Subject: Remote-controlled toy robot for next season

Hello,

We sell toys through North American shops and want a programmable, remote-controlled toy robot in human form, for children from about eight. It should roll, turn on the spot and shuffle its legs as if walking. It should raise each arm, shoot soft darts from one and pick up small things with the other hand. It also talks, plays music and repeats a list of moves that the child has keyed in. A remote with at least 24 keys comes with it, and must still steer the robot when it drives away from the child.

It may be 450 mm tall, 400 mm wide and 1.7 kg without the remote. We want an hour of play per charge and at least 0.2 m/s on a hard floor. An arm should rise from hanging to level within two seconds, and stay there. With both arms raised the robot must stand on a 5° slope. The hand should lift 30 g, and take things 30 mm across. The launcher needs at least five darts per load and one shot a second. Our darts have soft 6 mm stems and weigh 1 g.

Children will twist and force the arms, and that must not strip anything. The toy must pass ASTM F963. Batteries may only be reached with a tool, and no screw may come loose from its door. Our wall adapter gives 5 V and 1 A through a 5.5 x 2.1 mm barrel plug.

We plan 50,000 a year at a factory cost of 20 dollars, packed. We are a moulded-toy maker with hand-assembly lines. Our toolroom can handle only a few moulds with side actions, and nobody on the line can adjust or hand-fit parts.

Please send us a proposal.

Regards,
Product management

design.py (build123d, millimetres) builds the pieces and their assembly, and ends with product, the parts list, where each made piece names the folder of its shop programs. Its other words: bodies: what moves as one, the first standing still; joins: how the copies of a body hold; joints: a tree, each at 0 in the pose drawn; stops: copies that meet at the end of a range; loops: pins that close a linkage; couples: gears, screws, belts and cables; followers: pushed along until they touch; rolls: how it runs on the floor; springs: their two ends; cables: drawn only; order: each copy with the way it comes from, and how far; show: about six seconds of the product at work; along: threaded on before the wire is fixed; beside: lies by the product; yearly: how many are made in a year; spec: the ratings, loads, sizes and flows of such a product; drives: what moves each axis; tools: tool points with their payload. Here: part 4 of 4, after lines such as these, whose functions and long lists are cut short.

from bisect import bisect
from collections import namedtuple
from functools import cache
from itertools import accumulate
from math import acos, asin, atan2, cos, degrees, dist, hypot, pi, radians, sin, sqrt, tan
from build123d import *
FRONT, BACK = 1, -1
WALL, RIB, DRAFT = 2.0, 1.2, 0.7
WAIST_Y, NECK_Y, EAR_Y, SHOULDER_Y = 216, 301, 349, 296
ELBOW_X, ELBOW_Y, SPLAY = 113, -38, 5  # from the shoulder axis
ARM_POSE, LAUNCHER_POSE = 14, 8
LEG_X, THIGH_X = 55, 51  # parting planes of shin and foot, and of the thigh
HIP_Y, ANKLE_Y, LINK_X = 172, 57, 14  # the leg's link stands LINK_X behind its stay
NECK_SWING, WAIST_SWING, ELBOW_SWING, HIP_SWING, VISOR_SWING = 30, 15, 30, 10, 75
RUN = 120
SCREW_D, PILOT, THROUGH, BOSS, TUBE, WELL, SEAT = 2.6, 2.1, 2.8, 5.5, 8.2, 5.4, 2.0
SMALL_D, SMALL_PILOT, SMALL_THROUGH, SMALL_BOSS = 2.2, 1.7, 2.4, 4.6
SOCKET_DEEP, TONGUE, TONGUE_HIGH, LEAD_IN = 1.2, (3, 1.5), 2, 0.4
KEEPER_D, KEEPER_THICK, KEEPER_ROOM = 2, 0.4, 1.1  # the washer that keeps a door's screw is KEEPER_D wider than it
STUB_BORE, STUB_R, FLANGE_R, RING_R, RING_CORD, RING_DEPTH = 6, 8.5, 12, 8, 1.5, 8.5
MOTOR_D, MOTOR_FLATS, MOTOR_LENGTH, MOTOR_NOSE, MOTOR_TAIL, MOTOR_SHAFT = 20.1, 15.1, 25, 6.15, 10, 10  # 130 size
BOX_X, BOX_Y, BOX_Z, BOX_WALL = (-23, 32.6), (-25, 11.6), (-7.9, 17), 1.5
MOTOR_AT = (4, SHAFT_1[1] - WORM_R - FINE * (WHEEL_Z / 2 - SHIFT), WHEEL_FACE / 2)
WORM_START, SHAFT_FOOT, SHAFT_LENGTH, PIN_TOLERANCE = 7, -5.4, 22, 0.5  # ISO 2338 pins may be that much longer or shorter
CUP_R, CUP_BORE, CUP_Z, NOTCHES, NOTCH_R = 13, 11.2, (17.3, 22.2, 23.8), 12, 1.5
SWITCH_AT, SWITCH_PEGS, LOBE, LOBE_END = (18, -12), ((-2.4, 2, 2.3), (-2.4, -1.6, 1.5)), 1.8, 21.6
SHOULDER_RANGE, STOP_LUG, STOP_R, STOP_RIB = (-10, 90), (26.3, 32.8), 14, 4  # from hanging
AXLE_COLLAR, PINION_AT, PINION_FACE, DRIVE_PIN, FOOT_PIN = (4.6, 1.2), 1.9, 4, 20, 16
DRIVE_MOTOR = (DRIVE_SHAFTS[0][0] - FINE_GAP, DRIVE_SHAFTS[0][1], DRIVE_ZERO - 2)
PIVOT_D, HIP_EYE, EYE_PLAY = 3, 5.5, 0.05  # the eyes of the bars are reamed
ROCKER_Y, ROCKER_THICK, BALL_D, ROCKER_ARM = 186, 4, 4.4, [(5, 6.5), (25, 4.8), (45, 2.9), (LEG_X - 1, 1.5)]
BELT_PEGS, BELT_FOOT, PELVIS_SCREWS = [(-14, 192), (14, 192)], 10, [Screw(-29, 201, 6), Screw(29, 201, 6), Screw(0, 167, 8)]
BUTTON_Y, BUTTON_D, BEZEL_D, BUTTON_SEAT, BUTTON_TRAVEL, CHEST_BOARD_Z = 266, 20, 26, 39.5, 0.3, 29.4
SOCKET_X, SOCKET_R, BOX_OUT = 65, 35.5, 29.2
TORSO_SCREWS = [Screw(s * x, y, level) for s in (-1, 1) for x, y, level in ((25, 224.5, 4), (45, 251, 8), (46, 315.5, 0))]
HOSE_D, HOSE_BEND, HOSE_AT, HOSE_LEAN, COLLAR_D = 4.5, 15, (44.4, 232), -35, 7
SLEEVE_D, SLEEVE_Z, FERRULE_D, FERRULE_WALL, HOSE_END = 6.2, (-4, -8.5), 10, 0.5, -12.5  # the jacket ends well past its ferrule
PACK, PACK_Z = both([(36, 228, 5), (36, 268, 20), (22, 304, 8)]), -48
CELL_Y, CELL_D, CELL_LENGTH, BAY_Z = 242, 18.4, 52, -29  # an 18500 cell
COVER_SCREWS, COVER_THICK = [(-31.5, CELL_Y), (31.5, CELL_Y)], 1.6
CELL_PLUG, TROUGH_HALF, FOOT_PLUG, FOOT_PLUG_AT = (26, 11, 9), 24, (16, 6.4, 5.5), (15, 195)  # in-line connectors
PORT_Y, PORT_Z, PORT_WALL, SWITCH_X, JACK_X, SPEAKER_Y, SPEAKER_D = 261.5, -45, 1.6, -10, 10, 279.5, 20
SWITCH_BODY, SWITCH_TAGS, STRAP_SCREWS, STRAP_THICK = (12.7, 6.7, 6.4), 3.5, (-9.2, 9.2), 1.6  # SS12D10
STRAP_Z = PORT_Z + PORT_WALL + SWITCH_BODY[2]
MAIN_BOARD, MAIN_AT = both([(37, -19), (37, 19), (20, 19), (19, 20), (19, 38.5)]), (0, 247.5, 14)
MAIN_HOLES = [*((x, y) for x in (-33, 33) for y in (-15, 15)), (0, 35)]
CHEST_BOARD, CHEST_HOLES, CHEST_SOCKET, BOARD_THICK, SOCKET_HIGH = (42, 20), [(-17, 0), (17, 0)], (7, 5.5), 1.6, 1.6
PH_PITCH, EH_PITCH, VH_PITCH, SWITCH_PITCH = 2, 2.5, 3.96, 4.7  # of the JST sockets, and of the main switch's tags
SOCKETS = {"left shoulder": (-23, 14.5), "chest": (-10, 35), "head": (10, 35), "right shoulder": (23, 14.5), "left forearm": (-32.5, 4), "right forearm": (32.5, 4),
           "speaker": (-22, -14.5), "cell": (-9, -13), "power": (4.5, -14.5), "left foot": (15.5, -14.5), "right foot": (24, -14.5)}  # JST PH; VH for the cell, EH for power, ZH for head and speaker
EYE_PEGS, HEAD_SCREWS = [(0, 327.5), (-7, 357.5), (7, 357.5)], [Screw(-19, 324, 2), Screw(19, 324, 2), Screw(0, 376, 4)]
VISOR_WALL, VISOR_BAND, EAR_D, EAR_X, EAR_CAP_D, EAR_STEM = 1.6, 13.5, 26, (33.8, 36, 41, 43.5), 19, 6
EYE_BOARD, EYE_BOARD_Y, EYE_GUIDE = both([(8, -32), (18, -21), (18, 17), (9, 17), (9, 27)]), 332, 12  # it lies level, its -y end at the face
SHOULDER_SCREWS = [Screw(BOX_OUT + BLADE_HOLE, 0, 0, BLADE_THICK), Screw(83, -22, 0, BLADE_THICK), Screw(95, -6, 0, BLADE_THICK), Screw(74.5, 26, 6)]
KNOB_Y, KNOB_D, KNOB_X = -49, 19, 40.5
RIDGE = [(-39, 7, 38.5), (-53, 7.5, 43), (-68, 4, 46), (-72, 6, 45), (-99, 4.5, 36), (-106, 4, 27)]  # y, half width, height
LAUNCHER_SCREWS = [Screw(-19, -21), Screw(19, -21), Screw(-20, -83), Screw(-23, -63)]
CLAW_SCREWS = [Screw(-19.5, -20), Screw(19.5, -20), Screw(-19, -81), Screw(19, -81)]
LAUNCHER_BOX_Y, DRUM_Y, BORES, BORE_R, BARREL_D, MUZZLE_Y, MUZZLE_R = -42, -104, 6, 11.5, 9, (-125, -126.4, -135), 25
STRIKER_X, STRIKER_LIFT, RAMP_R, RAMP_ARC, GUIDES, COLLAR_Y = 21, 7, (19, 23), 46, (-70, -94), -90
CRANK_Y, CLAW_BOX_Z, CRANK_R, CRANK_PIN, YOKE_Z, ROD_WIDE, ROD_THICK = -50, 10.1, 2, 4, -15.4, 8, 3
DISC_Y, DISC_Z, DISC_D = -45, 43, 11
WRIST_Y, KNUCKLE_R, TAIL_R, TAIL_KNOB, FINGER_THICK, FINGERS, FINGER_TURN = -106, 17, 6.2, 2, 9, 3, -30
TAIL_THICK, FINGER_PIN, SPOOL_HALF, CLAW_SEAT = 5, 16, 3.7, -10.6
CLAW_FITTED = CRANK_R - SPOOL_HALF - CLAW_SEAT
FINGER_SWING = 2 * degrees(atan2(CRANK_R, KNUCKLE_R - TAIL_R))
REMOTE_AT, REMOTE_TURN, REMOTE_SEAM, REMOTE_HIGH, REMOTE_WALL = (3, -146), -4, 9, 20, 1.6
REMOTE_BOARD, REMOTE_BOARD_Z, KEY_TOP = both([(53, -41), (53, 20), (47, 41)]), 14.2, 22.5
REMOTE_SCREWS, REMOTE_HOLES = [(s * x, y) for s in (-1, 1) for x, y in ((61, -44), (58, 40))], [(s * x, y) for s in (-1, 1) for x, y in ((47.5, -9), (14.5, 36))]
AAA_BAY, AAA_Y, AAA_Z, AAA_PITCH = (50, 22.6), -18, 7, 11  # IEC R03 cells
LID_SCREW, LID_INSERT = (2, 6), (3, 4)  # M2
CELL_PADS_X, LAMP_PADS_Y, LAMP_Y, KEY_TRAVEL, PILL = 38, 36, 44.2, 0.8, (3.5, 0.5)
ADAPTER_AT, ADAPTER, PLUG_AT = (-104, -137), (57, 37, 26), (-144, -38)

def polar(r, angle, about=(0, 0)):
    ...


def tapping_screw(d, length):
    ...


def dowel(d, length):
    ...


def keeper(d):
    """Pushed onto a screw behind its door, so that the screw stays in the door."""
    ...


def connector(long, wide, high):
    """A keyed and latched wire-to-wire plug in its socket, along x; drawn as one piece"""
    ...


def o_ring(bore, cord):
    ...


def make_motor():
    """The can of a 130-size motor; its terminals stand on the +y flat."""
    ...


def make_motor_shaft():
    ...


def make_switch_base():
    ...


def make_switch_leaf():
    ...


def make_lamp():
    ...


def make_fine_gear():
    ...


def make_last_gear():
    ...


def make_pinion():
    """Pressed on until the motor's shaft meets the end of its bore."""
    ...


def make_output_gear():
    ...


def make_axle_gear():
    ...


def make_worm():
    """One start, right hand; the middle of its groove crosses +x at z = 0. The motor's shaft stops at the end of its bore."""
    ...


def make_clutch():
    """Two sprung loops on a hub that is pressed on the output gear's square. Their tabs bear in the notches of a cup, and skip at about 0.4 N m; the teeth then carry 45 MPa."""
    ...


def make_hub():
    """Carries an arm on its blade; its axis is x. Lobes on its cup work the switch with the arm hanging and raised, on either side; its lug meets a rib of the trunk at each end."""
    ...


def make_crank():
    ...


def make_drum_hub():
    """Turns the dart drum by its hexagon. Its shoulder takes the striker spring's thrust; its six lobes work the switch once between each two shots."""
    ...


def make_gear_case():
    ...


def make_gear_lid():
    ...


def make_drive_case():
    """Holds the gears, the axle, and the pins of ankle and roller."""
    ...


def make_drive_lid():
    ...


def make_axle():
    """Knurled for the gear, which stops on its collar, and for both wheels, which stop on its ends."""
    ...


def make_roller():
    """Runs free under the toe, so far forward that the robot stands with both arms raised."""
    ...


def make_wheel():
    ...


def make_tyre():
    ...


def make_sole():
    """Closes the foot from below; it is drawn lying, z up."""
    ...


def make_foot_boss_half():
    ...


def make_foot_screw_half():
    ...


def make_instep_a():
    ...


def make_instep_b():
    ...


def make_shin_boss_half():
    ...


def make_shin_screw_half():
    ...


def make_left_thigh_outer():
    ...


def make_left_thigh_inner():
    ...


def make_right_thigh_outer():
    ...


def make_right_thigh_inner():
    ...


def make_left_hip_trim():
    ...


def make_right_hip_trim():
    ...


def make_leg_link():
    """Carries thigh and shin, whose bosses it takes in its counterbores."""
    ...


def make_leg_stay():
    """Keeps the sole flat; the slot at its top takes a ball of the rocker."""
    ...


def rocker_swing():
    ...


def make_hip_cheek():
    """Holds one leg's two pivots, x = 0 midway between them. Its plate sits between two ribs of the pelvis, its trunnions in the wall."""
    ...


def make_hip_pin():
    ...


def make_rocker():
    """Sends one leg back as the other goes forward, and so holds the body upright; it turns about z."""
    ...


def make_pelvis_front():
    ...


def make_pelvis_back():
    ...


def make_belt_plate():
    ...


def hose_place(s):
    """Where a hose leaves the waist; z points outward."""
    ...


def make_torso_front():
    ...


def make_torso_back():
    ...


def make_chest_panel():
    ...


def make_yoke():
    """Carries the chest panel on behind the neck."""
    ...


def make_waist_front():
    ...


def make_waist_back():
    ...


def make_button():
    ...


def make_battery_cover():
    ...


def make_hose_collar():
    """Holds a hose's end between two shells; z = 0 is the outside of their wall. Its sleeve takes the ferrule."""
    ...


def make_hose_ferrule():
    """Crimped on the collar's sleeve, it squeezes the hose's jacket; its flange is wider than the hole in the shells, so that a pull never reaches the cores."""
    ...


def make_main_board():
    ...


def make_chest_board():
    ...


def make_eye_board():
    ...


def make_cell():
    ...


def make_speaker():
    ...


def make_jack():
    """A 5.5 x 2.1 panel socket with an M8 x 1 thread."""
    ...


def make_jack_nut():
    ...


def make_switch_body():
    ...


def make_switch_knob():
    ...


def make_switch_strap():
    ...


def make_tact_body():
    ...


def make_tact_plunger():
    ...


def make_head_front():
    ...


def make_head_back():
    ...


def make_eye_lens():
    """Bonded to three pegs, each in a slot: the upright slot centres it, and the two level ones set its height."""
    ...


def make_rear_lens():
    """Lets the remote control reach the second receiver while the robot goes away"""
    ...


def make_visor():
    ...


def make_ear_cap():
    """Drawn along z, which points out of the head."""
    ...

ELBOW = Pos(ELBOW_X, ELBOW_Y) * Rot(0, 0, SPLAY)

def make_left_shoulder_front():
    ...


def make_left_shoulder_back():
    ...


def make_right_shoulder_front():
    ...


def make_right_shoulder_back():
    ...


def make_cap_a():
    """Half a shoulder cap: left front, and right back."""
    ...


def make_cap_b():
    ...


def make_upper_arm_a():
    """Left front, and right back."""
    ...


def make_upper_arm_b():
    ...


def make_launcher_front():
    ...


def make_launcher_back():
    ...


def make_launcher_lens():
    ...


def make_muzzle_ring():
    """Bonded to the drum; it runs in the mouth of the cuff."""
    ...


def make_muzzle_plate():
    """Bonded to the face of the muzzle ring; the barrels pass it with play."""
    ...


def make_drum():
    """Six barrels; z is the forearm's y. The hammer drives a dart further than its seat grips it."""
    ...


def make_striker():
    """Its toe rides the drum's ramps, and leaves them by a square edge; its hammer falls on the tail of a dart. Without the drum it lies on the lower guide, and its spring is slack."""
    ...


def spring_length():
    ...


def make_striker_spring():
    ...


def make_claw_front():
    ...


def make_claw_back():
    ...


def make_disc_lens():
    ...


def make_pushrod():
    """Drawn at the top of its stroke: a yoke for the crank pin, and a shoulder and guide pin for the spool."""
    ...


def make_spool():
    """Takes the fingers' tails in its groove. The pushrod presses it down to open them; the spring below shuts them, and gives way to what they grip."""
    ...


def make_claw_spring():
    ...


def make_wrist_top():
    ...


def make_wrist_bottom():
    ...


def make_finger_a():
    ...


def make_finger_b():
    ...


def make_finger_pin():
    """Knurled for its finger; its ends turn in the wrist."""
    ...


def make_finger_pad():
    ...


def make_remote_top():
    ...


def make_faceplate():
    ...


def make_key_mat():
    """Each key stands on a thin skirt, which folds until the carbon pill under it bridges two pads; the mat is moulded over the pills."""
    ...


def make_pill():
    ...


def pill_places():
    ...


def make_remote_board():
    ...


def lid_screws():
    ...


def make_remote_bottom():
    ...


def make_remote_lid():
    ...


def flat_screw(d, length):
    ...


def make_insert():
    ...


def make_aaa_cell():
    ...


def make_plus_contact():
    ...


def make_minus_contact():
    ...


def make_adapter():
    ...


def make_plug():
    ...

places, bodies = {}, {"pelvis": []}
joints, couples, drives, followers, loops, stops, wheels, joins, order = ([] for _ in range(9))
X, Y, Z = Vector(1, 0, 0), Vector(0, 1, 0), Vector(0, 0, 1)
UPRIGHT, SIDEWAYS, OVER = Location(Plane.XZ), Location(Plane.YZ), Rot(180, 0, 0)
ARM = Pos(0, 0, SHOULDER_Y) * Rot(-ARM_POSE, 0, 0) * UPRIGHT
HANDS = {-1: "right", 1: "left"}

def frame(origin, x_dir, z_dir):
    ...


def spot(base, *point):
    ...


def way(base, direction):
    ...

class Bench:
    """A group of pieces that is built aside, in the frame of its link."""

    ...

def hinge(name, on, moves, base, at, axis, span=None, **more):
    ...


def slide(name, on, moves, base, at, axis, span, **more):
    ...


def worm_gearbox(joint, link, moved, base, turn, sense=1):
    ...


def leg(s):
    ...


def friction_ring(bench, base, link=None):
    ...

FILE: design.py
def swivel(name, on, moves, base, span, ring, host, stub_half):
    hinge(name, on, moves, base, (0, 0, 0), Y, span, holds_by=[ring, host])
    stops.extend({"joint": name, "at": end, "between": [stub_half, host]} for end in span)


def elbow(s):
    return ARM * Pos(s * ELBOW_X, ELBOW_Y) * Rot(0, 0, s * SPLAY)


FOREARM = {-1: elbow(-1) * Rot(0, -LAUNCHER_POSE, 0), 1: elbow(1)}
AXIAL = Rot(-90, 0, 0)  # turns a piece's z up the forearm
LENS_TILT = degrees(atan2(RIDGE[3][2] - RIDGE[4][2], RIDGE[3][0] - RIDGE[4][0]))
LENS = Pos(0, *RIDGE[3][::2]) * Rot(LENS_TILT, 0, 0) * Pos(0, -11)


def launcher(fore):
    """Lays gearbox and striker into the forearm's back, and gives the drum, which goes in by the muzzle once the forearm is shut, and cocks the spring a little."""
    base = FOREARM[-1]
    box = worm_gearbox("drum", fore.link, "drum", base * frame((0, LAUNCHER_BOX_Y, 0), Z, -Y), 90)
    box.works(box.put("Drum hub", Pos(), Z, 15, "drum"))
    fore.take(box)
    sprung = Bench("striker", "striker", base)
    striker = sprung.put("Striker")
    sprung.put("Striker spring", Pos(STRIKER_X, COLLAR_Y + 0.05) * AXIAL, Y, 30, fore.link)
    fore.take(sprung)
    bench = Bench("drum", "drum", base)
    drum = bench.put("Dart drum", AXIAL)
    ring, plate = (bench.put(piece, AXIAL, -Y, 35) for piece in ("Muzzle ring", "Muzzle plate"))
    joins.extend([[ring, drum, "glue"], [plate, ring, "glue"]])
    hinge("drum", fore.link, "drum", base, (0, DRUM_Y, 0), -Y)  # it turns forward only: backward, a ramp's cliff meets the striker
    slide("striker", fore.link, "striker", base, (STRIKER_X, COLLAR_Y, 0), Y, [0, STRIKER_LIFT])
    followers.append({"joint": "striker", "between": [striker, drum], "toward": -1})
    return bench


WRIST = FOREARM[1] * Pos(0, WRIST_Y) * AXIAL


def claw():
    bench = Bench("claw", "left forearm", WRIST)
    bench.put("Wrist top")
    bench.put("Wrist bottom", Pos(), -Z, 20)
    bench.several("Small screw", [Pos(*polar(13.6, FINGER_TURN + 60 + 360 * k / FINGERS), -1) * OVER for k in range(FINGERS)], -Z, 25)
    bench.put("Claw spring", Pos(0, 0, CLAW_SEAT), Z, 25)
    bench.put("Spool", Pos(0, 0, CRANK_R), Z, 25, "pushrod")
    bench.put("Pushrod", AXIAL.inverse() * Pos(0, -WRIST_Y), Z, 25, "pushrod")
    for k in range(1, FINGERS + 1):
        turn = Rot(0, 0, FINGER_TURN + 360 * (k - 1) / FINGERS)
        finger = Bench(f"finger {k}", f"finger {k}", WRIST * turn * Pos(KNUCKLE_R, 0) * Rot(90, 0, 0))
        halves = [finger.put("Finger half A")]
        finger.put("Finger pad", Pos(), -Z, 10)
        halves.append(finger.put("Finger half B", Pos(), -Z, 10))
        joins.append([*halves, "glue"])
        bench.take(finger, Vector(way(turn, X)), 30)
        pivot = bench.put("Finger pin", WRIST.inverse() * finger.base * Pos(0, 0, -FINGER_PIN / 2), Vector(way(turn, Y)), 30, finger.link)
        joins.extend([pivot, half, "press"] for half in halves)
        hinge(f"finger {k}", "left forearm", f"finger {k}", finger.base, (0, 0, 0), Z, [0, round(FINGER_SWING, 1)])
        loops.append({"type": "slot", "between": ["pushrod", f"finger {k}"], "at": spot(finger.base, TAIL_R - KNUCKLE_R, CRANK_R, 0), "axis": way(finger.base, Z), "along": way(finger.base, X)})
    slide("pushrod", "left forearm", "pushrod", FOREARM[1], (0, WRIST_Y, 0), -Y, [0, 2 * CRANK_R])
    return bench


def arm(s):
    hand, base = HANDS[s], FOREARM[s]
    fore, upper = Bench(f"{hand} forearm", f"{hand} forearm", base), Bench(f"{hand} upper arm", f"{hand} arm", ARM * Rot(0, 90 - 90 * s, 0))
    halves = [upper.put("Upper arm half A"), upper.put("Upper arm half B", Pos(), -Z, 10)][::s]
    joins.append([*halves, "press"])
    ring = friction_ring(upper, ELBOW)
    front = Bench(f"{hand} forearm front", fore.link, base)
    if s < 0:
        fore.put("Launcher back")
        drum = launcher(fore)
        shell = front.put("Launcher front")
        lamp = Bench("launcher lamp", fore.link, base * LENS)
        joins.append([lens := lamp.put("Launcher lens"), shell, "glue"])
        joins.append([lamp.put("Red lamp", Pos(0, 0, -8.75), -Z, 12), lens, "glue"])
        front.take(lamp, Vector(way(LENS, Z)), 25)
    else:
        fore.put("Claw back")
        fore.take(claw())
        box = worm_gearbox("claw", fore.link, "crank", base * frame((0, CRANK_Y, CLAW_BOX_Z), Y, -Z), 0)
        box.works(fore.put("Crank", base.inverse() * box.base, link="crank"))
        fore.take(box)
        hinge("claw", fore.link, "crank", box.base, (0, 0, CUP_Z[2]), Z)
        loops.append({"type": "slot", "between": ["pushrod", "crank"], "at": spot(base, 0, CRANK_Y + CRANK_R, YOKE_Z), "axis": way(base, Z), "along": way(base, X)})
        shell = front.put("Claw front")
        joins.append([lens := front.put("Disc lens", Pos(0, DISC_Y, DISC_Z), Z, 15), shell, "glue"])
        joins.append([front.put("Blue lamp", Pos(0, DISC_Y, DISC_Z - 8.75), -Z, 12), lens, "glue"])
    fore.take(upper)
    fore.hose_end(frame((s * (KNOB_X - 0.1), KNOB_Y, 0), Z, s * X), shell)
    fore.take(front)
    fore.screw(LAUNCHER_SCREWS if s < 0 else CLAW_SCREWS)
    if s < 0:
        fore.take(drum, -Y, 30)
        fore.put("Screw 8", Pos(0, DRUM_Y) * AXIAL * OVER, -Y, 45, "drum")
    pose = LAUNCHER_POSE if s < 0 else 0
    swivel(f"{hand} elbow", upper.link, fore.link, base, [pose - ELBOW_SWING, pose + ELBOW_SWING], ring, shell, halves[0])
    bench, turn = Bench(f"{hand} arm", upper.link, ARM), Rot(0, 90 - 90 * s, 0)
    box = worm_gearbox(f"{hand} shoulder", "trunk", upper.link, UPRIGHT * frame((s * BOX_OUT, SHOULDER_Y, 0), -s * Z, s * X), -s * ARM_POSE, -s)
    shells = {BACK: bench.put(f"{hand.title()} shoulder back")}
    box.works(hub := bench.put("Hub", ARM.inverse() * box.hub))
    bench.take(fore)
    shells[FRONT] = bench.put(f"{hand.title()} shoulder front", travel=60)
    bench.screw(SHOULDER_SCREWS, flip=s)
    joins.extend([bench.put("Shoulder cap A" if s == side else "Shoulder cap B", turn, side * Z, 45), shell, "glue"] for side, shell in shells.items())
    bench.take(box, -s * X, 15)
    hinge(f"{hand} shoulder", "trunk", upper.link, ARM, (s * SOCKET_X, 0, 0), -X, span := [end - ARM_POSE for end in SHOULDER_RANGE])
    stops.extend({"joint": f"{hand} shoulder", "at": end, "between": [hub, shell]} for end, shell in zip(span, ("Trunk front-1", "Trunk back-1")))
    return bench


def head():
    bench, front = Bench("head", "head", UPRIGHT), Bench("face", "head", UPRIGHT)
    joins.append([bench.put("Head back"), bench.put("Rear lens"), "glue"])
    bench.put("Eye board", Pos(0, EYE_BOARD_Y) * AXIAL, travel=45)
    bench.face = front.put("Head front")
    joins.append([front.put("Eye lens", Pos(), -Z), bench.face, "glue"])
    bench.take(front)
    bench.screw(HEAD_SCREWS)
    visor = bench.put("Visor", travel=60, link="visor")
    for s in (-1, 1):
        out = Pos(0, EAR_Y) * frame((0, 0, 0), -Z, s * X)
        ring = bench.put("Ear ring", out * Pos(0, 0, EAR_X[1] + 0.8), s * X, 12)
        joins.append([cap := bench.put("Ear cap", out, s * X, 20), bench.face, "glue"])
    hinge("visor", "head", "visor", UPRIGHT, (0, EAR_Y, 0), -X, [0, VISOR_SWING], holds_by=[ring, visor])
    stops.extend({"joint": "visor", "at": end, "between": [visor, cap]} for end in (0, VISOR_SWING))
    bench.ring = friction_ring(bench, Pos(0, NECK_Y))
    return bench


MAIN = Pos(*MAIN_AT) * Rot(0, 180, 0)
CHEST_PLACE = Pos(0, BUTTON_Y, CHEST_BOARD_Z)


def trunk():
    bench = Bench("trunk", "trunk", UPRIGHT)
    back = bench.put("Trunk back")
    joins.append([bench.put("Speaker", Pos(0, SPEAKER_Y, PACK_Z + WALL), Z, 60), back, "glue"])
    switch, knob = bench.unit("Main switch", "Main switch knob", "switch knob", Pos(SWITCH_X, PORT_Y, PORT_Z + PORT_WALL) * Rot(0, 180, 0), Z, 60)
    bench.put("Switch strap", Pos(SWITCH_X, PORT_Y, STRAP_Z), Z, 60)
    bench.several("Small screw", [Pos(SWITCH_X + x, PORT_Y, STRAP_Z + STRAP_THICK) for x in STRAP_SCREWS], Z, 60)
    slide("main switch", "trunk", "switch knob", UPRIGHT, (SWITCH_X, PORT_Y, PORT_Z), -X, [0, 2.4], holds_by=[knob, switch])
    bench.put("Charging socket", Pos(JACK_X, PORT_Y, PORT_Z) * OVER, -Z, 20)
    bench.put("Socket nut", Pos(JACK_X, PORT_Y, PORT_Z + PORT_WALL), Z, 60)
    for s in (-1, 1):
        bench.take(arm(s), Z, 90)
        bench.hose_end(Location(hose_place(s)), back)
    bench.take(top := head(), Z, 90)
    front, board = bench.trimmed("Trunk front", ["Chest panel", "Waist front"], FRONT), Bench("chest board", "trunk", UPRIGHT)
    front.put("Chest button", Pos(0, BUTTON_Y), -Z, 60, "button")
    card = board.put("Chest board", CHEST_PLACE)
    tact, plunger = board.unit("Tact switch", "Tact switch plunger", "button", CHEST_PLACE * Pos(0, 0, BOARD_THICK), Z, 10)
    joins.append([tact, card, "solder"])
    slide("chest button", "trunk", "button", UPRIGHT, (0, BUTTON_Y, BUTTON_SEAT), -Z, [0, BUTTON_TRAVEL], holds_by=[plunger, tact])  # the button only lies on the plunger, which springs back
    front.take(board, -Z, 50)
    front.several("Small screw", [CHEST_PLACE * Pos(*at) * OVER for at in CHEST_HOLES], -Z, 50)
    front.put("Main board", MAIN, -Z)
    front.several("Small screw", [MAIN * Pos(*at, BOARD_THICK) for at in MAIN_HOLES], -Z)
    bench.take(front, Z, 70)
    bench.screw(TORSO_SCREWS)
    joins.extend([bench.put(piece, Pos(), -Z, 55), back, "glue"] for piece in ("Back yoke", "Waist back"))
    bench.put("Cell connector", Pos(0, CELL_Y, BAY_Z + CELL_PLUG[2] / 2 + 0.05), -Z, 35)  # mated outside the bay, on the slack of its lead
    bench.put("Lithium cell", Pos(0, CELL_Y, BAY_Z - CELL_D / 2 - 0.1) * Rot(0, 90, 0), -Z, 30)
    bench.door("Battery cover", "Screw 8", "Cover washer", COVER_SCREWS, PACK_Z - COVER_THICK, PACK_Z)
    swivel("neck", "trunk", "head", UPRIGHT * Pos(0, NECK_Y), [-NECK_SWING, NECK_SWING], top.ring, front.shell, top.face)
    bench.ring, bench.front = friction_ring(bench, Pos(0, WAIST_Y)), front.shell
    return bench


REMOTE_PLACE = Pos(*REMOTE_AT) * Rot(0, 0, REMOTE_TURN)


def remote():
    bench, bottom, board = Bench("remote control", "accessories", REMOTE_PLACE), Bench("remote bottom", "accessories", REMOTE_PLACE), Pos(0, 0, REMOTE_BOARD_Z)
    top = bench.put("Remote top")
    joins.append([bench.put("Faceplate"), top, "glue"])
    pad = Bench("key mat", "accessories", REMOTE_PLACE)
    mat = pad.put("Key mat")
    joins.extend([mat, pill, "overmould"] for pill in pad.several("Carbon pill", pill_places(), -Z, 5))
    bench.take(pad, -Z, 40)
    bench.put("Remote board", board, -Z)
    joins.append([bench.put("Infrared lamp", frame((0, LAMP_Y, REMOTE_SEAM), X, Y), -Z), top, "glue"])
    shell = bottom.put("Remote bottom")
    joins.extend([insert, shell, "press"] for insert in bottom.several("Lid insert", [Pos(*at, 1.5 + KEEPER_ROOM) * OVER for at in lid_screws()], -Z, 10))
    cells = [frame((-s * AAA_BAY[0] / 2, AAA_Y + s * AAA_PITCH / 2, AAA_Z), s * Y, s * X) for s in (-1, 1)]
    for cell in cells:
        joins.append([bottom.put("Minus contact", cell, -Z, 20), shell, "press"])
        joins.append([bottom.put("Plus contact", cell * Pos(0, 0, AAA_BAY[0]) * Rot(0, 180, 0), -Z, 20), shell, "press"])
    bench.take(bottom, -Z, 30)
    bench.several("Small screw", [Pos(*at, REMOTE_SEAM - SOCKET_DEEP - 1.6) * OVER for at in REMOTE_SCREWS], -Z)
    bench.several("AAA cell", [cell * Pos(0, 0, AAA_BAY[0] - 45.3) for cell in cells], -Z)
    bench.door("Remote lid", "Lid screw", "Lid washer", lid_screws(), 0.1, 1.5)
    return bench


robot = Bench("robot", "pelvis", UPRIGHT)
hips = Bench("hips", "pelvis", UPRIGHT)
hips.put("Rocker", Pos(0, ROCKER_Y) * AXIAL, link="rocker")
hinge("rocker", "pelvis", "rocker", UPRIGHT, (0, ROCKER_Y, 0), Y, [-degrees(rocker_swing()), degrees(rocker_swing())])
for s in (-1, 1):
    hips.take(leg(s), s * X, 70)
robot.take(hips)
robot.take(upper_body := trunk(), Y, 40)
robot.put("Pelvis back", Pos(), -Z, 80)
robot.several("Foot connector", [Pos(s * FOOT_PLUG_AT[0], FOOT_PLUG_AT[1], -FOOT_PLUG[2] / 2) for s in (-1, 1)], Z, 50)  # they join the leads that hang from the waist to those of the legs
robot.take(belly := robot.trimmed("Pelvis front", ["Belt plate"], FRONT), Z, 80)
robot.screw(PELVIS_SCREWS)
swivel("waist", "pelvis", "trunk", UPRIGHT * Pos(0, WAIST_Y), [-WAIST_SWING, WAIST_SWING], upper_body.ring, belly.shell, upper_body.front)
robot.take(remote(), Y, 30)
ADAPTER_PLACE, PLUG_PLACE = Pos(*ADAPTER_AT) * Rot(0, 0, -3), Pos(*PLUG_AT, 6.5) * Rot(0, 0, -10) * Rot(0, -90, 0)
robot.put("Wall adapter", UPRIGHT.inverse() * ADAPTER_PLACE, Y, link="accessories")
robot.put("Adapter plug", UPRIGHT.inverse() * PLUG_PLACE, Y, link="accessories")
slide("accessories", "pelvis", "accessories", Pos(), (*REMOTE_AT, 0), -Y, [0, RUN], loose=True)
beside = ["Remote bottom-1", "Wall adapter-1", "Adapter plug-1"]


# ---------------------------------------------------------------- cables
def on(link, base, *points):
    return [(link, Vector(spot(base, *p))) for p in points]


def cable(d, finish, stations):
    return {"d": d, "finish": finish, "through": [[link, [round(v, 2) for v in at], [round(v, 3) for v in heading.normalized()]] for link, at, heading in stations]}


def route(radius, *runs):
    """A way that runs straight from corner to corner, and bends round each."""
    links, spots = zip(*sum(runs, []))
    legs = [b - a for a, b in zip(spots, spots[1:])]
    bend = [0, *(radius * tan(radians(a.get_angle(b)) / 2) for a, b in zip(legs, legs[1:])), 0]
    room = [min(1, leg.length / (a + b)) for leg, a, b in zip(legs, bend, bend[1:])]
    bend = [t * min(room[max(k - 1, 0):k + 1]) for k, t in enumerate(bend)]
    stations = []
    for k, leg in enumerate(legs):
        start, end = spots[k] + leg.normalized() * bend[k], spots[k + 1] - leg.normalized() * bend[k + 1]
        for link, at in ((links[k], start), (links[k + 1], end)):
            if not stations or (at - stations[-1][1]).length > 0.3:
                stations.append((link, at, leg.normalized()))
    return stations


def lead(d, finish, *runs):
    """Two cores side by side; the black one is the way back."""
    stations, sides = route(7 * d, *runs), []
    side = stations[0][2].cross(Z if abs(stations[0][2].Z) < 0.9 else Y)
    for (_, _, before), (_, _, heading) in zip(stations[:1] + stations, stations):
        side = (side - (before + heading) * (side.dot(heading) / (1 + before.dot(heading)))).normalized()
        sides.append(side * (d / 2 + 0.02))
    return [cable(d, colour, [(link, at + side * s, heading) for (link, at, heading), side in zip(stations, sides)]) for s, colour in ((1, finish), (-1, "black plastic"))]


def cord(d, *runs, tail=()):
    """A black cord or hose that lies in free curves, and may end in a routed tail."""
    links, spots = zip(*sum(runs, []), *(station[:2] for station in tail[:2]))
    legs = [b - a for a, b in zip(spots, spots[1:])]
    headings = [legs[0], legs[0], *(a / a.length ** 2 + b / b.length ** 2 for a, b in zip(legs[1:], legs[2:-1])), legs[-1], legs[-1]]
    return cable(d, "black rubber", [*zip(links, spots, headings), *tail[2:]])


def plug(name, *points, z=-4, aside=0):
    """From a socket of the main board, on through the trunk; aside: of the socket's middle, to the lead's pins."""
    x, y = SOCKETS[name]
    return on("trunk", UPRIGHT * MAIN, (x + aside, y, SOCKET_HIGH), (x + aside, y, MAIN_AT[2] - z)) + on("trunk", UPRIGHT, *points)


POWER, SIGNAL, HEAVY, CORE, THIN = "red plastic", "yellow plastic", 1.7, 1.0, 0.7
TERMINAL = (MOTOR_AT[0] - 22.5, MOTOR_AT[1], MOTOR_AT[2] + MOTOR_FLATS / 2 + 1.4)


def arm_leads(s):
    hand, y, z = HANDS[s], SHOULDER_Y + TERMINAL[1], -s * TERMINAL[0]
    name, collar, knob = f"{hand} shoulder", UPRIGHT * Location(hose_place(s)), FOREARM[s] * frame((s * KNOB_X, KNOB_Y, 0), Z, s * X)
    hose = [(-64, 12, 208), (-84, 25, 174), (-108, 32, 145), (-140, 30, 132), (-166, 22, 144), (-177, 9, 170)] if s < 0 else \
           [(63, 8, 217), (77, 26, 213), (91, 36, 222), (112, 42, 250), (136, 41, 267), (160, 31, 263), (173, 14, 247)]
    return [*lead(CORE, POWER, plug(name, (s * 53, 265, z if z < 0 else 0), *([(s * 53, 271, z)] if z > 0 else []), (s * 53, y, z), (s * (BOX_OUT + TERMINAL[2]), y, z), aside=-s * PH_PITCH)),
            *lead(THIN, SIGNAL, plug(name, (s * 48.7, 262, -8 if s > 0 else 0), (s * 48.7, 268, -s * SWITCH_AT[0]), (s * 48.7, SHOULDER_Y + SWITCH_AT[1] - 4, -s * SWITCH_AT[0]), z=-2, aside=s * PH_PITCH)),
            *lead(CORE, POWER, plug(f"{hand} forearm", z=0), on("trunk", collar, (0, 0, HOSE_END - 4), (0, 0, HOSE_END))),
            cord(HOSE_D, on("trunk", collar, (0, 0, HOSE_END), (0, 0, 5)), on("trunk", Pos(), *hose[:1]), on(f"{hand} forearm", Pos(), *hose[1:]),
                 tail=route(HOSE_BEND, on(f"{hand} forearm", knob, (-12, -16, 20), (-5.3, -7, 20), (0, 0, 11.2), (0, 0, HOSE_END))))]


def forearm_leads():
    right, left = (lambda *points, s=s: on(f"{HANDS[s]} forearm", FOREARM[s], *points, (s * (KNOB_X + HOSE_END), KNOB_Y, 0)) for s in (-1, 1))
    x, (u, v) = -TERMINAL[1], SWITCH_AT
    return [*lead(CORE, POWER, right((x, LAUNCHER_BOX_Y - TERMINAL[2], TERMINAL[0]), (x, -66, TERMINAL[0]), (-14, -65, TERMINAL[0]), (-17, -52, -13), (-21, KNOB_Y, 0))),
            *lead(THIN, SIGNAL, right((-v, -61.5, u + 2.5), (-v, -61.5, 25), (-12, -65, 21), (-18, -52, 11), (-22, KNOB_Y, 0))),
            *lead(THIN, SIGNAL, on("right forearm", FOREARM[-1] * LENS, (0, 0, -12.75), (0, 0, -19)), right((-14, -76.5, 15), (-29.2, -76.5, 0), (-29.2, -60, 0), (-23.5, -55, 0), (-23.5, KNOB_Y, 0))),
            *lead(CORE, POWER, left((-x, CRANK_Y + TERMINAL[0], CLAW_BOX_Z - TERMINAL[2]), (-x, CRANK_Y + TERMINAL[0], -22), (-3, -63, -22), (17, -63, -20), (22, KNOB_Y, -1))),
            *lead(THIN, SIGNAL, left((v, CRANK_Y + u, CLAW_BOX_Z - BOX_Z[1] - 5), (v, CRANK_Y + u, -21), (17, -35, -21), (23, KNOB_Y, -1))),
            *lead(THIN, SIGNAL, left((0, DISC_Y, DISC_Z - 12.75), (0, DISC_Y, 23.5), (19, -47, 21), (23, KNOB_Y, 1)))]


def foot_lead(s):
    """From the main board through the waist to the connector in the pelvis, and from there down the leg."""
    hand, base, (x, y, z) = HANDS[s], Pos(s * LEG_X, 0, 0) * SIDEWAYS, DRIVE_MOTOR
    inner, outer = ((s * (FOOT_PLUG_AT[0] + k * FOOT_PLUG[0] / 2), FOOT_PLUG_AT[1], -FOOT_PLUG[2] / 2) for k in (-1, 1))
    return [*lead(CORE, POWER, plug(f"{hand} foot", (s * 2, 225, -2), (s * 2, 210, -2), z=-3), on("pelvis", UPRIGHT, (s * 2, *inner[1:]), inner)),
            *lead(CORE, POWER, on("pelvis", UPRIGHT, outer, (s * 27.5, *outer[1:]), (s * 27.5, ROCKER_Y, -LINK_X), (s * 35, ROCKER_Y, -LINK_X), (s * 42, ROCKER_Y + 1, -LINK_X / 2)),
                  on(f"{hand} leg", base, (LINK_X / 2, ROCKER_Y - 1, -s * 7.5), (LINK_X / 2, 100, -s * 7.5), (LINK_X / 2, 82, -15)),
                  on(f"{hand} foot", base, (7, 42, -17), (-14.6, 37, z - 21), (-14.6, y + 3, z - 22.5), (x - MOTOR_FLATS / 2 - 1.4, y - 1, z - 22.5)))]


def cell_leads():
    """Plus, minus and thermistor: from the main board to the connector, with a loop that lets it out of the bay, and on to the cell."""
    half, z, out = CELL_PLUG[0] / 2, BAY_Z + CELL_PLUG[2] / 2, []
    for d, finish, s in ((HEAVY, POWER, 1), (HEAVY, "black plastic", 0), (CORE, SIGNAL, -1)):
        x, y = TROUGH_HALF - 4, CELL_Y - 3 * s
        loop = [(-16 - 2 * s, y - 4, -4), (-16 - 2 * s, y, -14.5), (x, y, -12), (x, y, z), (half, y, z)]
        out += [cable(d, finish, route(4 * HEAVY, plug("cell", *loop, z=-2 - 2 * s, aside=s * VH_PITCH))),
                cable(d, finish, route(4 * HEAVY, on("trunk", UPRIGHT, (-half, y, z), (-half - 4, y, z), (1.5 - TROUGH_HALF, y, BAY_Z - 0.1 - abs(s) / 2))))]
    return out


def remote_leads():
    side, (near, far), card = AAA_BAY[0] / 2, (AAA_Y - AAA_PITCH / 2, AAA_Y + AAA_PITCH / 2), REMOTE_BOARD_Z
    wire = lambda *points: cable(THIN, POWER, route(3, on("accessories", REMOTE_PLACE, *points)))
    return [*(wire((side, y, 13.85), (side + 3, y, 13.85), (side + 6, y, 9.5), (CELL_PADS_X, y - 2.5, 9.5), (CELL_PADS_X, y - 2.5, card)) for y in (near, far)),
            wire((-side, near, 13.85), (-side - 3, near, 13.85), (-side - 7, near, 11), (-side - 7, far, 11), (-side - 3, far, 13.85), (-side, far, 13.85)),
            *(wire((s * 1.2, LAMP_Y - 4, REMOTE_SEAM), (s * 1.8, LAMP_PADS_Y, REMOTE_SEAM), (s * 1.8, LAMP_PADS_Y, card)) for s in (-1, 1))]


HANK = [(-162, -120, 11), (-169, -95, 6), (-172, -62, 2), (-168, -28, 2), (-164, 6, 3), (-167, 37, 8), (-165, 62, 14), (-154, 68, 15), (-143, 50, 10), (-147, 16, 6), (-165, -14, 6), (-186, -25, 6),
        (-205, -28, 5), (-209, -41, 3), (-195, -47, 2), (-174, -32, 5), (-158, -6, 2), (-136, -3, 2), (-122, 8, 2), (-134, 20, 5), (-154, 2, 9), (-169, -27, 10), (-174, -61, 6), (-184, -81, 2), (-202, -79, 2),
        (-201, -62, 5), (-182, -59, 9), (-168, -45, 12), (-165, -8, 12), (-172, 36, 4), (-161, 64, 3), (-142, 52, 3), (-132, 4, 9), (-113, -17, 8), (-106, -32, 7), (-110, -41, 6.5)]

# Rails: the cell gives 3.7 V, 3 A running and 6.3 A at most, through a 7 A fuse and the transistors that the main switch works, Q1 for the motors and Q2 for U8, which makes 3 V, 0.1 A for controller, sound memory, receivers and lamps.
# The adapter gives 5 V, 1 A through socket and diode to the charger U5; two AAA cells give the remote 3 V, 0.1 A.
# Motors, 0.5 A each and limited to 1 A, hang on three AT8833 double bridges: U2 left shoulder and claw, U3 right shoulder and drum, U4 both feet; red leads, to the forearms through the hoses.
# Inputs of the controller U1: four home switches (yellow leads; drum and claw through the hoses), the feet's currents, the chest button (chest lead) and two infrared receivers (neck lead).
# Outputs: eye, chest and forearm lamps on the same leads; speech and music from U7 to the speaker, on amplifier U6. The main switch cuts all drives; while the cell charges, the controller keeps them off.
cables = [*arm_leads(-1), *arm_leads(1), *forearm_leads(), *foot_lead(-1), *foot_lead(1), *cell_leads(), *remote_leads(),
          *lead(CORE, SIGNAL, plug("head", (0, 282.5, -1), (0, 295, 0), z=-1), on("head", UPRIGHT, (0, EYE_BOARD_Y, 0))),
          *lead(THIN, SIGNAL, plug("chest", (17, 289, 3), (17, 289, 19), (CHEST_SOCKET[0], BUTTON_Y + CHEST_SOCKET[1], 19), (CHEST_SOCKET[0], BUTTON_Y + CHEST_SOCKET[1], CHEST_BOARD_Z), z=1)),
          *lead(THIN, SIGNAL, plug("speaker", (17, 268, -6), (3, SPEAKER_Y, -24), (3, SPEAKER_Y, PACK_Z + WALL + 5.5), z=-1)),
          *(cable(CORE, POWER, route(7 * CORE, plug("power", (x, PORT_Y, -20), (x, PORT_Y, STRAP_Z + SWITCH_TAGS), z=-12, aside=s * 1.5 * EH_PITCH))) for s, x in ((-1, SWITCH_X), (1, SWITCH_X - SWITCH_PITCH))),
          *lead(CORE, POWER, plug("power", (JACK_X, PORT_Y, -18), (JACK_X, PORT_Y, PORT_Z + 13), z=-7)),
          cord(2.2, on("accessories", ADAPTER_PLACE, (-ADAPTER[0] / 2 - 12, 4, 15), (-ADAPTER[0] / 2 - 16, 4, 15)), on("accessories", Pos(), *HANK), on("accessories", PLUG_PLACE, (0, 0, -25), (0, 0, -22)))]

# ---------------------------------------------------------------- pieces
WHITE, IVORY, BLUE, GREEN, ICE = "#ecebe6 plastic", "#e4dfc8 plastic", "#14309a plastic", "#10281a plastic", "#7fb2e0 plastic"
RED, RUBY, GREY, COAL, BLACK = "#b81a14 plastic", "#6e1118 plastic", "#5c5e62 plastic", "#2a2b2e plastic", "#121212 plastic"
SILVER, ZINC, STEEL, BOARD = "#9b9da1 paint", "zinc steel", "stainless steel", "green plastic"
POM, MOTOR = "acetal (POM)", "DC motor 130 with knurled shaft and suppression capacitor, for 3 to 4.5 V; 0.5 A and 9500 rpm at 0.82 mN m"


def made(folder, material, finish):
    return {"folder": folder, "material": material, "finish": finish}


def bought(name, finish, material, grams, **more):
    return {"bought": name, "finish": finish, "material": material, "grams": grams, **more}


def placed(piece, shape):
    return [place * shape for place in places[piece]]


pieces = {
    "Pelvis front": made("pelvis_front", "ABS", WHITE),
    "Pelvis back": made("pelvis_back", "ABS", WHITE),
    "Belt plate": made("belt_plate", "ABS", BLUE),
    "Rocker": made("rocker", "PA6-GF30", IVORY),
    "Hip cheek": made("hip_cheek", "PA6-GF30", IVORY),
    "Hip pin": made("hip_pin", "cold-heading steel C10C", ZINC),
    "Leg link": made("leg_link", "PA6-GF30", IVORY),
    "Leg stay": made("leg_stay", "PA6-GF30", IVORY),
    "Left thigh outer": made("left_thigh_outer", "ABS", WHITE),
    "Left thigh inner": made("left_thigh_inner", "ABS", WHITE),
    "Right thigh outer": made("right_thigh_outer", "ABS", WHITE),
    "Right thigh inner": made("right_thigh_inner", "ABS", WHITE),
    "Left hip trim": made("left_hip_trim", "ABS", BLUE),
    "Right hip trim": made("right_hip_trim", "ABS", BLUE),
    "Shin boss half": made("shin_boss_half", "ABS", WHITE),
    "Shin screw half": made("shin_screw_half", "ABS", WHITE),
    "Foot boss half": made("foot_boss_half", "ABS", WHITE),
    "Foot screw half": made("foot_screw_half", "ABS", WHITE),
    "Instep band A": made("instep_a", "ABS", SILVER),
    "Instep band B": made("instep_b", "ABS", SILVER),
    "Sole": made("sole", "ABS", WHITE),
    "Drive case": made("drive_case", "ABS", IVORY),
    "Drive lid": made("drive_lid", "ABS", IVORY),
    "Axle": made("axle", "cold-heading steel C10C", ZINC),
    "Axle gear": made("axle_gear", POM, IVORY),
    "Pinion": made("pinion", POM, IVORY),
    "Wheel": made("wheel", "ABS", GREY),
    "Tyre": made("tyre", "TPE", BLACK),
    "Roller": made("roller", POM, GREY),
    "Gear case": made("gear_case", "ABS", IVORY),
    "Gear lid": made("gear_lid", "ABS", IVORY),
    "Worm": made("worm", POM, IVORY),
    "Fine gear": made("fine_gear", POM, IVORY),
    "Last gear": made("last_gear", POM, IVORY),
    "Output gear": made("output_gear", POM, IVORY),
    "Clutch": made("clutch", POM, IVORY),
    "Hub": made("hub", "PA6-GF30", IVORY),
    "Drum hub": made("drum_hub", POM, IVORY),
    "Trunk front": made("torso_front", "ABS", WHITE),
    "Trunk back": made("torso_back", "ABS", WHITE),
    "Chest panel": made("chest_panel", "ABS", BLUE),
    "Back yoke": made("yoke", "ABS", BLUE),
    "Waist front": made("waist_front", "ABS", SILVER),
    "Waist back": made("waist_back", "ABS", SILVER),
    "Chest button": made("button", "PC", RUBY),
    "Battery cover": made("battery_cover", "ABS", WHITE),
    "Switch strap": made("switch_strap", "ABS", IVORY),
    "Hose collar": made("hose_collar", "TPE", GREY),
    "Main board": made("main_board", "FR4", BOARD),
    "Chest board": made("chest_board", "FR4", BOARD),
    "Eye board": made("eye_board", "FR4", BOARD),
    "Head front": made("head_front", "ABS", WHITE),
    "Head back": made("head_back", "ABS", WHITE),
    "Eye lens": made("eye_lens", "PC", BLACK),
    "Rear lens": made("rear_lens", "PC", BLACK),
    "Visor": made("visor", "PC", GREEN),
    "Ear cap": made("ear_cap", "ABS", RUBY),
    "Left shoulder front": made("left_shoulder_front", "ABS", WHITE),
    "Left shoulder back": made("left_shoulder_back", "ABS", WHITE),
    "Right shoulder front": made("right_shoulder_front", "ABS", WHITE),
    "Right shoulder back": made("right_shoulder_back", "ABS", WHITE),
    "Shoulder cap A": made("cap_a", "ABS", SILVER),
    "Shoulder cap B": made("cap_b", "ABS", SILVER),
    "Upper arm half A": made("upper_arm_a", "ABS", SILVER),
    "Upper arm half B": made("upper_arm_b", "ABS", SILVER),
    "Launcher front": made("launcher_front", "ABS", WHITE),
    "Launcher back": made("launcher_back", "ABS", WHITE),
    "Launcher lens": made("launcher_lens", "PC", RED),
    "Muzzle ring": made("muzzle_ring", "PC", RED),
    "Muzzle plate": made("muzzle_plate", "ABS", WHITE),
    "Dart drum": made("drum", "ABS", RED),
    "Striker": made("striker", POM, IVORY),
    "Striker spring": made("striker_spring", "stainless steel 304", STEEL),
    "Claw front": made("claw_front", "ABS", WHITE),
    "Claw back": made("claw_back", "ABS", WHITE),
    "Disc lens": made("disc_lens", "PC", ICE),
    "Crank": made("crank", POM, IVORY),
    "Pushrod": made("pushrod", POM, IVORY),
    "Spool": made("spool", POM, IVORY),
    "Claw spring": made("claw_spring", "stainless steel 304", STEEL),
    "Wrist top": made("wrist_top", "ABS", RUBY),
    "Wrist bottom": made("wrist_bottom", "ABS", RUBY),
    "Finger half A": made("finger_a", "ABS", GREY),
    "Finger half B": made("finger_b", "ABS", GREY),
    "Finger pad": made("finger_pad", "TPE", BLACK),
    "Finger pin": made("finger_pin", "cold-heading steel C10C", ZINC),
    "Remote top": made("remote_top", "ABS", WHITE),
    "Remote bottom": made("remote_bottom", "ABS", WHITE),
    "Faceplate": made("faceplate", "ABS", GREY),
    "Key mat": made("key_mat", "silicone", COAL),
    "Remote board": made("remote_board", "FR4", BOARD),
    "Remote lid": made("remote_lid", "ABS", WHITE),
    "Screw 8": {"bought": "TAPPING 2.6x8"},
    "Screw 10": {"bought": "TAPPING 2.6x10"},
    "Screw 14": {"bought": "TAPPING 2.6x14"},
    "Small screw": {"bought": "TAPPING 2.2x6.5"},
    "Lid screw": bought("countersunk screw M2 x 6, cross recess", "zinc steel", "steel", 0.2, threads=[{"male": True, "d": LID_SCREW[0], "pitch": 0.4, "from": [0, 0, -LID_SCREW[0] / 2], "to": [0, 0, -LID_SCREW[1]]}]),
    "Lid insert": {"bought": "INSERT M2x4"},
    "Lid washer": bought("push-on retaining washer for M2", IVORY, "PA6", 0.01),
    "Cover washer": bought("push-on retaining washer for a 2.6 screw", IVORY, "PA6", 0.01),
    "Hose ferrule": bought("flanged crimp ferrule 6.3 x 4.5", "brass", "brass", 0.6),
    "Cell connector": bought("wire-to-wire connector, 3 ways at 3 mm, keyed and latched, 8 A", BLACK, "PA6", 2),
    "Foot connector": bought("wire-to-wire connector, 2 ways at 2 mm, keyed, 2 A", IVORY, "PA6", 0.5),
    "Carbon pill": bought("conductive silicone contact pill 3.5 x 0.5", BLACK, "silicone", 0.01),
    "Gear shaft": {"bought": "ISO2338 2x22"},
    "Drive shaft": {"bought": "ISO2338 2x20"},
    "Roller pin": {"bought": "ISO2338 3x16"},
    "Ankle pin": {"bought": "ISO2338 3x16"},
    "Friction ring": {"bought": "ORING 16x1.5"},
    "Ear ring": {"bought": "ORING 15x2"},
    "Motor": bought(MOTOR, "zinc steel", "steel", 16),
    "Motor shaft": bought(MOTOR, STEEL, "steel", 1),
    "Home switch": bought("leaf switch with sprung lever, 0.1 A", BLACK, "PA6", 0.4),
    "Home switch leaf": bought("leaf switch with sprung lever, 0.1 A", "brass", "phosphor bronze", 0.1),
    "Main switch": bought("slide switch SS12D10 3 A", BLACK, "PA6", 1.3),
    "Main switch knob": bought("slide switch SS12D10 3 A", BLACK, "PA6", 0.1),
    "Tact switch": bought("tact switch 6 x 6 x 5", "zinc steel", "brass", 0.3),
    "Tact switch plunger": bought("tact switch 6 x 6 x 5", BLACK, "PA6", 0.05),
    "Charging socket": {"bought": "JACK 5.5x2.1"},
    "Socket nut": bought("panel nut M8 x 1, 10 across flats", "zinc steel", "brass", 0.6, threads=[{"male": False, "d": 8, "pitch": 1, "from": [0, 0, 0], "to": [0, 0, 2]}]),
    "Lithium cell": bought("lithium-ion cell 18500, 3.7 V 1500 mAh, 5 C, with protection circuit for 8 A and thermistor", "#2a7fd0 plastic", "steel", 34),
    "Speaker": bought("speaker 20 mm 8 ohm 1 W", BLACK, "steel", 4),
    "Red lamp": {"bought": "LED 5", "finish": RED},
    "Blue lamp": {"bought": "LED 5", "finish": ICE},
    "Infrared lamp": {"bought": "LED 5", "finish": COAL},
    "AAA cell": {"bought": "CELL AAA"},
    "Plus contact": bought("AAA battery contact with pip", "nickel", "steel", 0.3),
    "Minus contact": bought("AAA battery contact with conical spring", "nickel", "steel", 0.4),
    "Wall adapter": bought("wall adapter, 5 V 1 A output", BLACK, "PC", 55),
    "Adapter plug": bought("barrel plug 5.5 x 2.1", BLACK, "PVC", 6),
}

if __name__ == "__main__":
    assembly = Compound(children=[
        *placed("Pelvis front", make_pelvis_front()),  # Pelvis front
        *placed("Pelvis back", make_pelvis_back()),  # Pelvis back
        *placed("Belt plate", make_belt_plate()),  # Belt plate
        *placed("Rocker", make_rocker()),  # Rocker
        *placed("Hip cheek", make_hip_cheek()),  # Hip cheek
        *placed("Hip pin", make_hip_pin()),  # Hip pin
        *placed("Leg link", make_leg_link()),  # Leg link
        *placed("Leg stay", make_leg_stay()),  # Leg stay
        *placed("Left thigh outer", make_left_thigh_outer()),  # Left thigh outer
        *placed("Left thigh inner", make_left_thigh_inner()),  # Left thigh inner
        *placed("Right thigh outer", make_right_thigh_outer()),  # Right thigh outer
        *placed("Right thigh inner", make_right_thigh_inner()),  # Right thigh inner
        *placed("Left hip trim", make_left_hip_trim()),  # Left hip trim
        *placed("Right hip trim", make_right_hip_trim()),  # Right hip trim
        *placed("Shin boss half", make_shin_boss_half()),  # Shin boss half
        *placed("Shin screw half", make_shin_screw_half()),  # Shin screw half
        *placed("Foot boss half", make_foot_boss_half()),  # Foot boss half
        *placed("Foot screw half", make_foot_screw_half()),  # Foot screw half
        *placed("Instep band A", make_instep_a()),  # Instep band A
        *placed("Instep band B", make_instep_b()),  # Instep band B
        *placed("Sole", make_sole()),  # Sole
        *placed("Drive case", make_drive_case()),  # Drive case
        *placed("Drive lid", make_drive_lid()),  # Drive lid
        *placed("Axle", make_axle()),  # Axle
        *placed("Axle gear", make_axle_gear()),  # Axle gear
        *placed("Pinion", make_pinion()),  # Pinion
        *placed("Wheel", make_wheel()),  # Wheel
        *placed("Tyre", make_tyre()),  # Tyre
        *placed("Roller", make_roller()),  # Roller
        *placed("Gear case", make_gear_case()),  # Gear case
        *placed("Gear lid", make_gear_lid()),  # Gear lid
        *placed("Worm", make_worm()),  # Worm
        *placed("Fine gear", make_fine_gear()),  # Fine gear
        *placed("Last gear", make_last_gear()),  # Last gear
        *placed("Output gear", make_output_gear()),  # Output gear
        *placed("Clutch", make_clutch()),  # Clutch
        *placed("Hub", make_hub()),  # Hub
        *placed("Drum hub", make_drum_hub()),  # Drum hub
        *placed("Trunk front", make_torso_front()),  # Trunk front
        *placed("Trunk back", make_torso_back()),  # Trunk back
        *placed("Chest panel", make_chest_panel()),  # Chest panel
        *placed("Back yoke", make_yoke()),  # Back yoke
        *placed("Waist front", make_waist_front()),  # Waist front
        *placed("Waist back", make_waist_back()),  # Waist back
        *placed("Chest button", make_button()),  # Chest button
        *placed("Battery cover", make_battery_cover()),  # Battery cover
        *placed("Switch strap", make_switch_strap()),  # Switch strap
        *placed("Hose collar", make_hose_collar()),  # Hose collar
        *placed("Main board", make_main_board()),  # Main board
        *placed("Chest board", make_chest_board()),  # Chest board
        *placed("Eye board", make_eye_board()),  # Eye board
        *placed("Head front", make_head_front()),  # Head front
        *placed("Head back", make_head_back()),  # Head back
        *placed("Eye lens", make_eye_lens()),  # Eye lens
        *placed("Rear lens", make_rear_lens()),  # Rear lens
        *placed("Visor", make_visor()),  # Visor
        *placed("Ear cap", make_ear_cap()),  # Ear cap
        *placed("Left shoulder front", make_left_shoulder_front()),  # Left shoulder front
        *placed("Left shoulder back", make_left_shoulder_back()),  # Left shoulder back
        *placed("Right shoulder front", make_right_shoulder_front()),  # Right shoulder front
        *placed("Right shoulder back", make_right_shoulder_back()),  # Right shoulder back
        *placed("Shoulder cap A", make_cap_a()),  # Shoulder cap A
        *placed("Shoulder cap B", make_cap_b()),  # Shoulder cap B
        *placed("Upper arm half A", make_upper_arm_a()),  # Upper arm half A
        *placed("Upper arm half B", make_upper_arm_b()),  # Upper arm half B
        *placed("Launcher front", make_launcher_front()),  # Launcher front
        *placed("Launcher back", make_launcher_back()),  # Launcher back
        *placed("Launcher lens", make_launcher_lens()),  # Launcher lens
        *placed("Muzzle ring", make_muzzle_ring()),  # Muzzle ring
        *placed("Muzzle plate", make_muzzle_plate()),  # Muzzle plate
        *placed("Dart drum", make_drum()),  # Dart drum
        *placed("Striker", make_striker()),  # Striker
        *placed("Striker spring", make_striker_spring()),  # Striker spring
        *placed("Claw front", make_claw_front()),  # Claw front
        *placed("Claw back", make_claw_back()),  # Claw back
        *placed("Disc lens", make_disc_lens()),  # Disc lens
        *placed("Crank", make_crank()),  # Crank
        *placed("Pushrod", make_pushrod()),  # Pushrod
        *placed("Spool", make_spool()),  # Spool
        *placed("Claw spring", make_claw_spring()),  # Claw spring
        *placed("Wrist top", make_wrist_top()),  # Wrist top
        *placed("Wrist bottom", make_wrist_bottom()),  # Wrist bottom
        *placed("Finger half A", make_finger_a()),  # Finger half A
        *placed("Finger half B", make_finger_b()),  # Finger half B
        *placed("Finger pad", make_finger_pad()),  # Finger pad
        *placed("Finger pin", make_finger_pin()),  # Finger pin
        *placed("Remote top", make_remote_top()),  # Remote top
        *placed("Remote bottom", make_remote_bottom()),  # Remote bottom
        *placed("Faceplate", make_faceplate()),  # Faceplate
        *placed("Key mat", make_key_mat()),  # Key mat
        *placed("Remote board", make_remote_board()),  # Remote board
        *placed("Remote lid", make_remote_lid()),  # Remote lid
        *placed("Screw 8", tapping_screw(SCREW_D, 8)),  # Screw 8
        *placed("Screw 10", tapping_screw(SCREW_D, 10)),  # Screw 10
        *placed("Screw 14", tapping_screw(SCREW_D, 14)),  # Screw 14
        *placed("Small screw", tapping_screw(SMALL_D, 6.5)),  # Small screw
        *placed("Lid screw", flat_screw(*LID_SCREW)),  # Lid screw
        *placed("Lid insert", make_insert()),  # Lid insert
        *placed("Lid washer", keeper(LID_SCREW[0])),  # Lid washer
        *placed("Cover washer", keeper(SCREW_D)),  # Cover washer
        *placed("Hose ferrule", make_hose_ferrule()),  # Hose ferrule
        *placed("Cell connector", connector(*CELL_PLUG)),  # Cell connector
        *placed("Foot connector", connector(*FOOT_PLUG)),  # Foot connector
        *placed("Carbon pill", make_pill()),  # Carbon pill
        *placed("Gear shaft", dowel(2, SHAFT_LENGTH)),  # Gear shaft
        *placed("Drive shaft", dowel(2, DRIVE_PIN)),  # Drive shaft
        *placed("Roller pin", dowel(PIVOT_D, FOOT_PIN)),  # Roller pin
        *placed("Ankle pin", dowel(PIVOT_D, FOOT_PIN)),  # Ankle pin
        *placed("Friction ring", o_ring(2 * RING_R, RING_CORD)),  # Friction ring
        *placed("Ear ring", o_ring(15, 2)),  # Ear ring
        *placed("Motor", make_motor()),  # Motor
        *placed("Motor shaft", make_motor_shaft()),  # Motor shaft
        *placed("Home switch", make_switch_base()),  # Home switch
        *placed("Home switch leaf", make_switch_leaf()),  # Home switch leaf
        *placed("Main switch", make_switch_body()),  # Main switch
        *placed("Main switch knob", make_switch_knob()),  # Main switch knob
        *placed("Tact switch", make_tact_body()),  # Tact switch
        *placed("Tact switch plunger", make_tact_plunger()),  # Tact switch plunger
        *placed("Charging socket", make_jack()),  # Charging socket
        *placed("Socket nut", make_jack_nut()),  # Socket nut
        *placed("Lithium cell", make_cell()),  # Lithium cell
        *placed("Speaker", make_speaker()),  # Speaker
        *placed("Red lamp", make_lamp()),  # Red lamp
        *placed("Blue lamp", make_lamp()),  # Blue lamp
        *placed("Infrared lamp", make_lamp()),  # Infrared lamp
        *placed("AAA cell", make_aaa_cell()),  # AAA cell
        *placed("Plus contact", make_plus_contact()),  # Plus contact
        *placed("Minus contact", make_minus_contact()),  # Minus contact
        *placed("Wall adapter", make_adapter()),  # Wall adapter
        *placed("Adapter plug", make_plug()),  # Adapter plug
    ])

product = {
    "name": "6088 programmable toy robot",
    "yearly": 50000,
    "pieces": pieces,
    "bodies": bodies,
    "joins": joins,
    "joints": joints,
    "stops": stops,
    "loops": loops,
    "couples": couples,
    "followers": followers,
    "drives": drives,
    "springs": [{"copy": "Striker spring-1", "from": ["right forearm", spot(FOREARM[-1], STRIKER_X, COLLAR_Y + 0.05 + spring_length(), 0)], "to": ["striker", spot(FOREARM[-1], STRIKER_X, COLLAR_Y + 0.05, 0)]},
                {"copy": "Claw spring-1", "from": ["left forearm", spot(WRIST, 0, 0, CLAW_SEAT)], "to": ["pushrod", spot(WRIST, 0, 0, CLAW_SEAT + CLAW_FITTED)]}],
    "rolls": {"along": [0, -1, 0], "wheels": wheels},  # each foot has its own drive, so it also turns on the spot
    "tools": [{"on": "Wrist bottom-1", "at": spot(WRIST, 0, 0, -45), "payload_kg": 0.03}, {"on": "Muzzle ring-1", "at": spot(FOREARM[-1], 0, MUZZLE_Y[2], 0), "payload_kg": 0.01}],  # six darts
    "cables": cables,
    "order": [*order, *robot.steps],
    "beside": beside,
    "show": [{"move": {"roll": -RUN, "accessories": RUN, "left hip": HIP_SWING, "right shoulder": 70, "neck": 20}, "seconds": 1},
             {"move": {"drum": 2 * 360 / BORES, "waist": 10, "visor": 60}, "seconds": 1.3, "steady": True},
             {"move": {"left hip": -HIP_SWING, "right shoulder": 0, "left shoulder": 60, "claw": 180, "waist": -10, "neck": -20, "left elbow": 20}, "seconds": 1.9},
             {"move": {"roll": 0, "accessories": 0, "left hip": 0, "left shoulder": 0, "claw": 360, "left elbow": 0, "waist": 0, "neck": 0, "visor": 0}, "seconds": 1.9}],
    "spec": {"size": [None, None, 400], "grams": 1500, "volts": 3.7, "run_hours": 1},
}
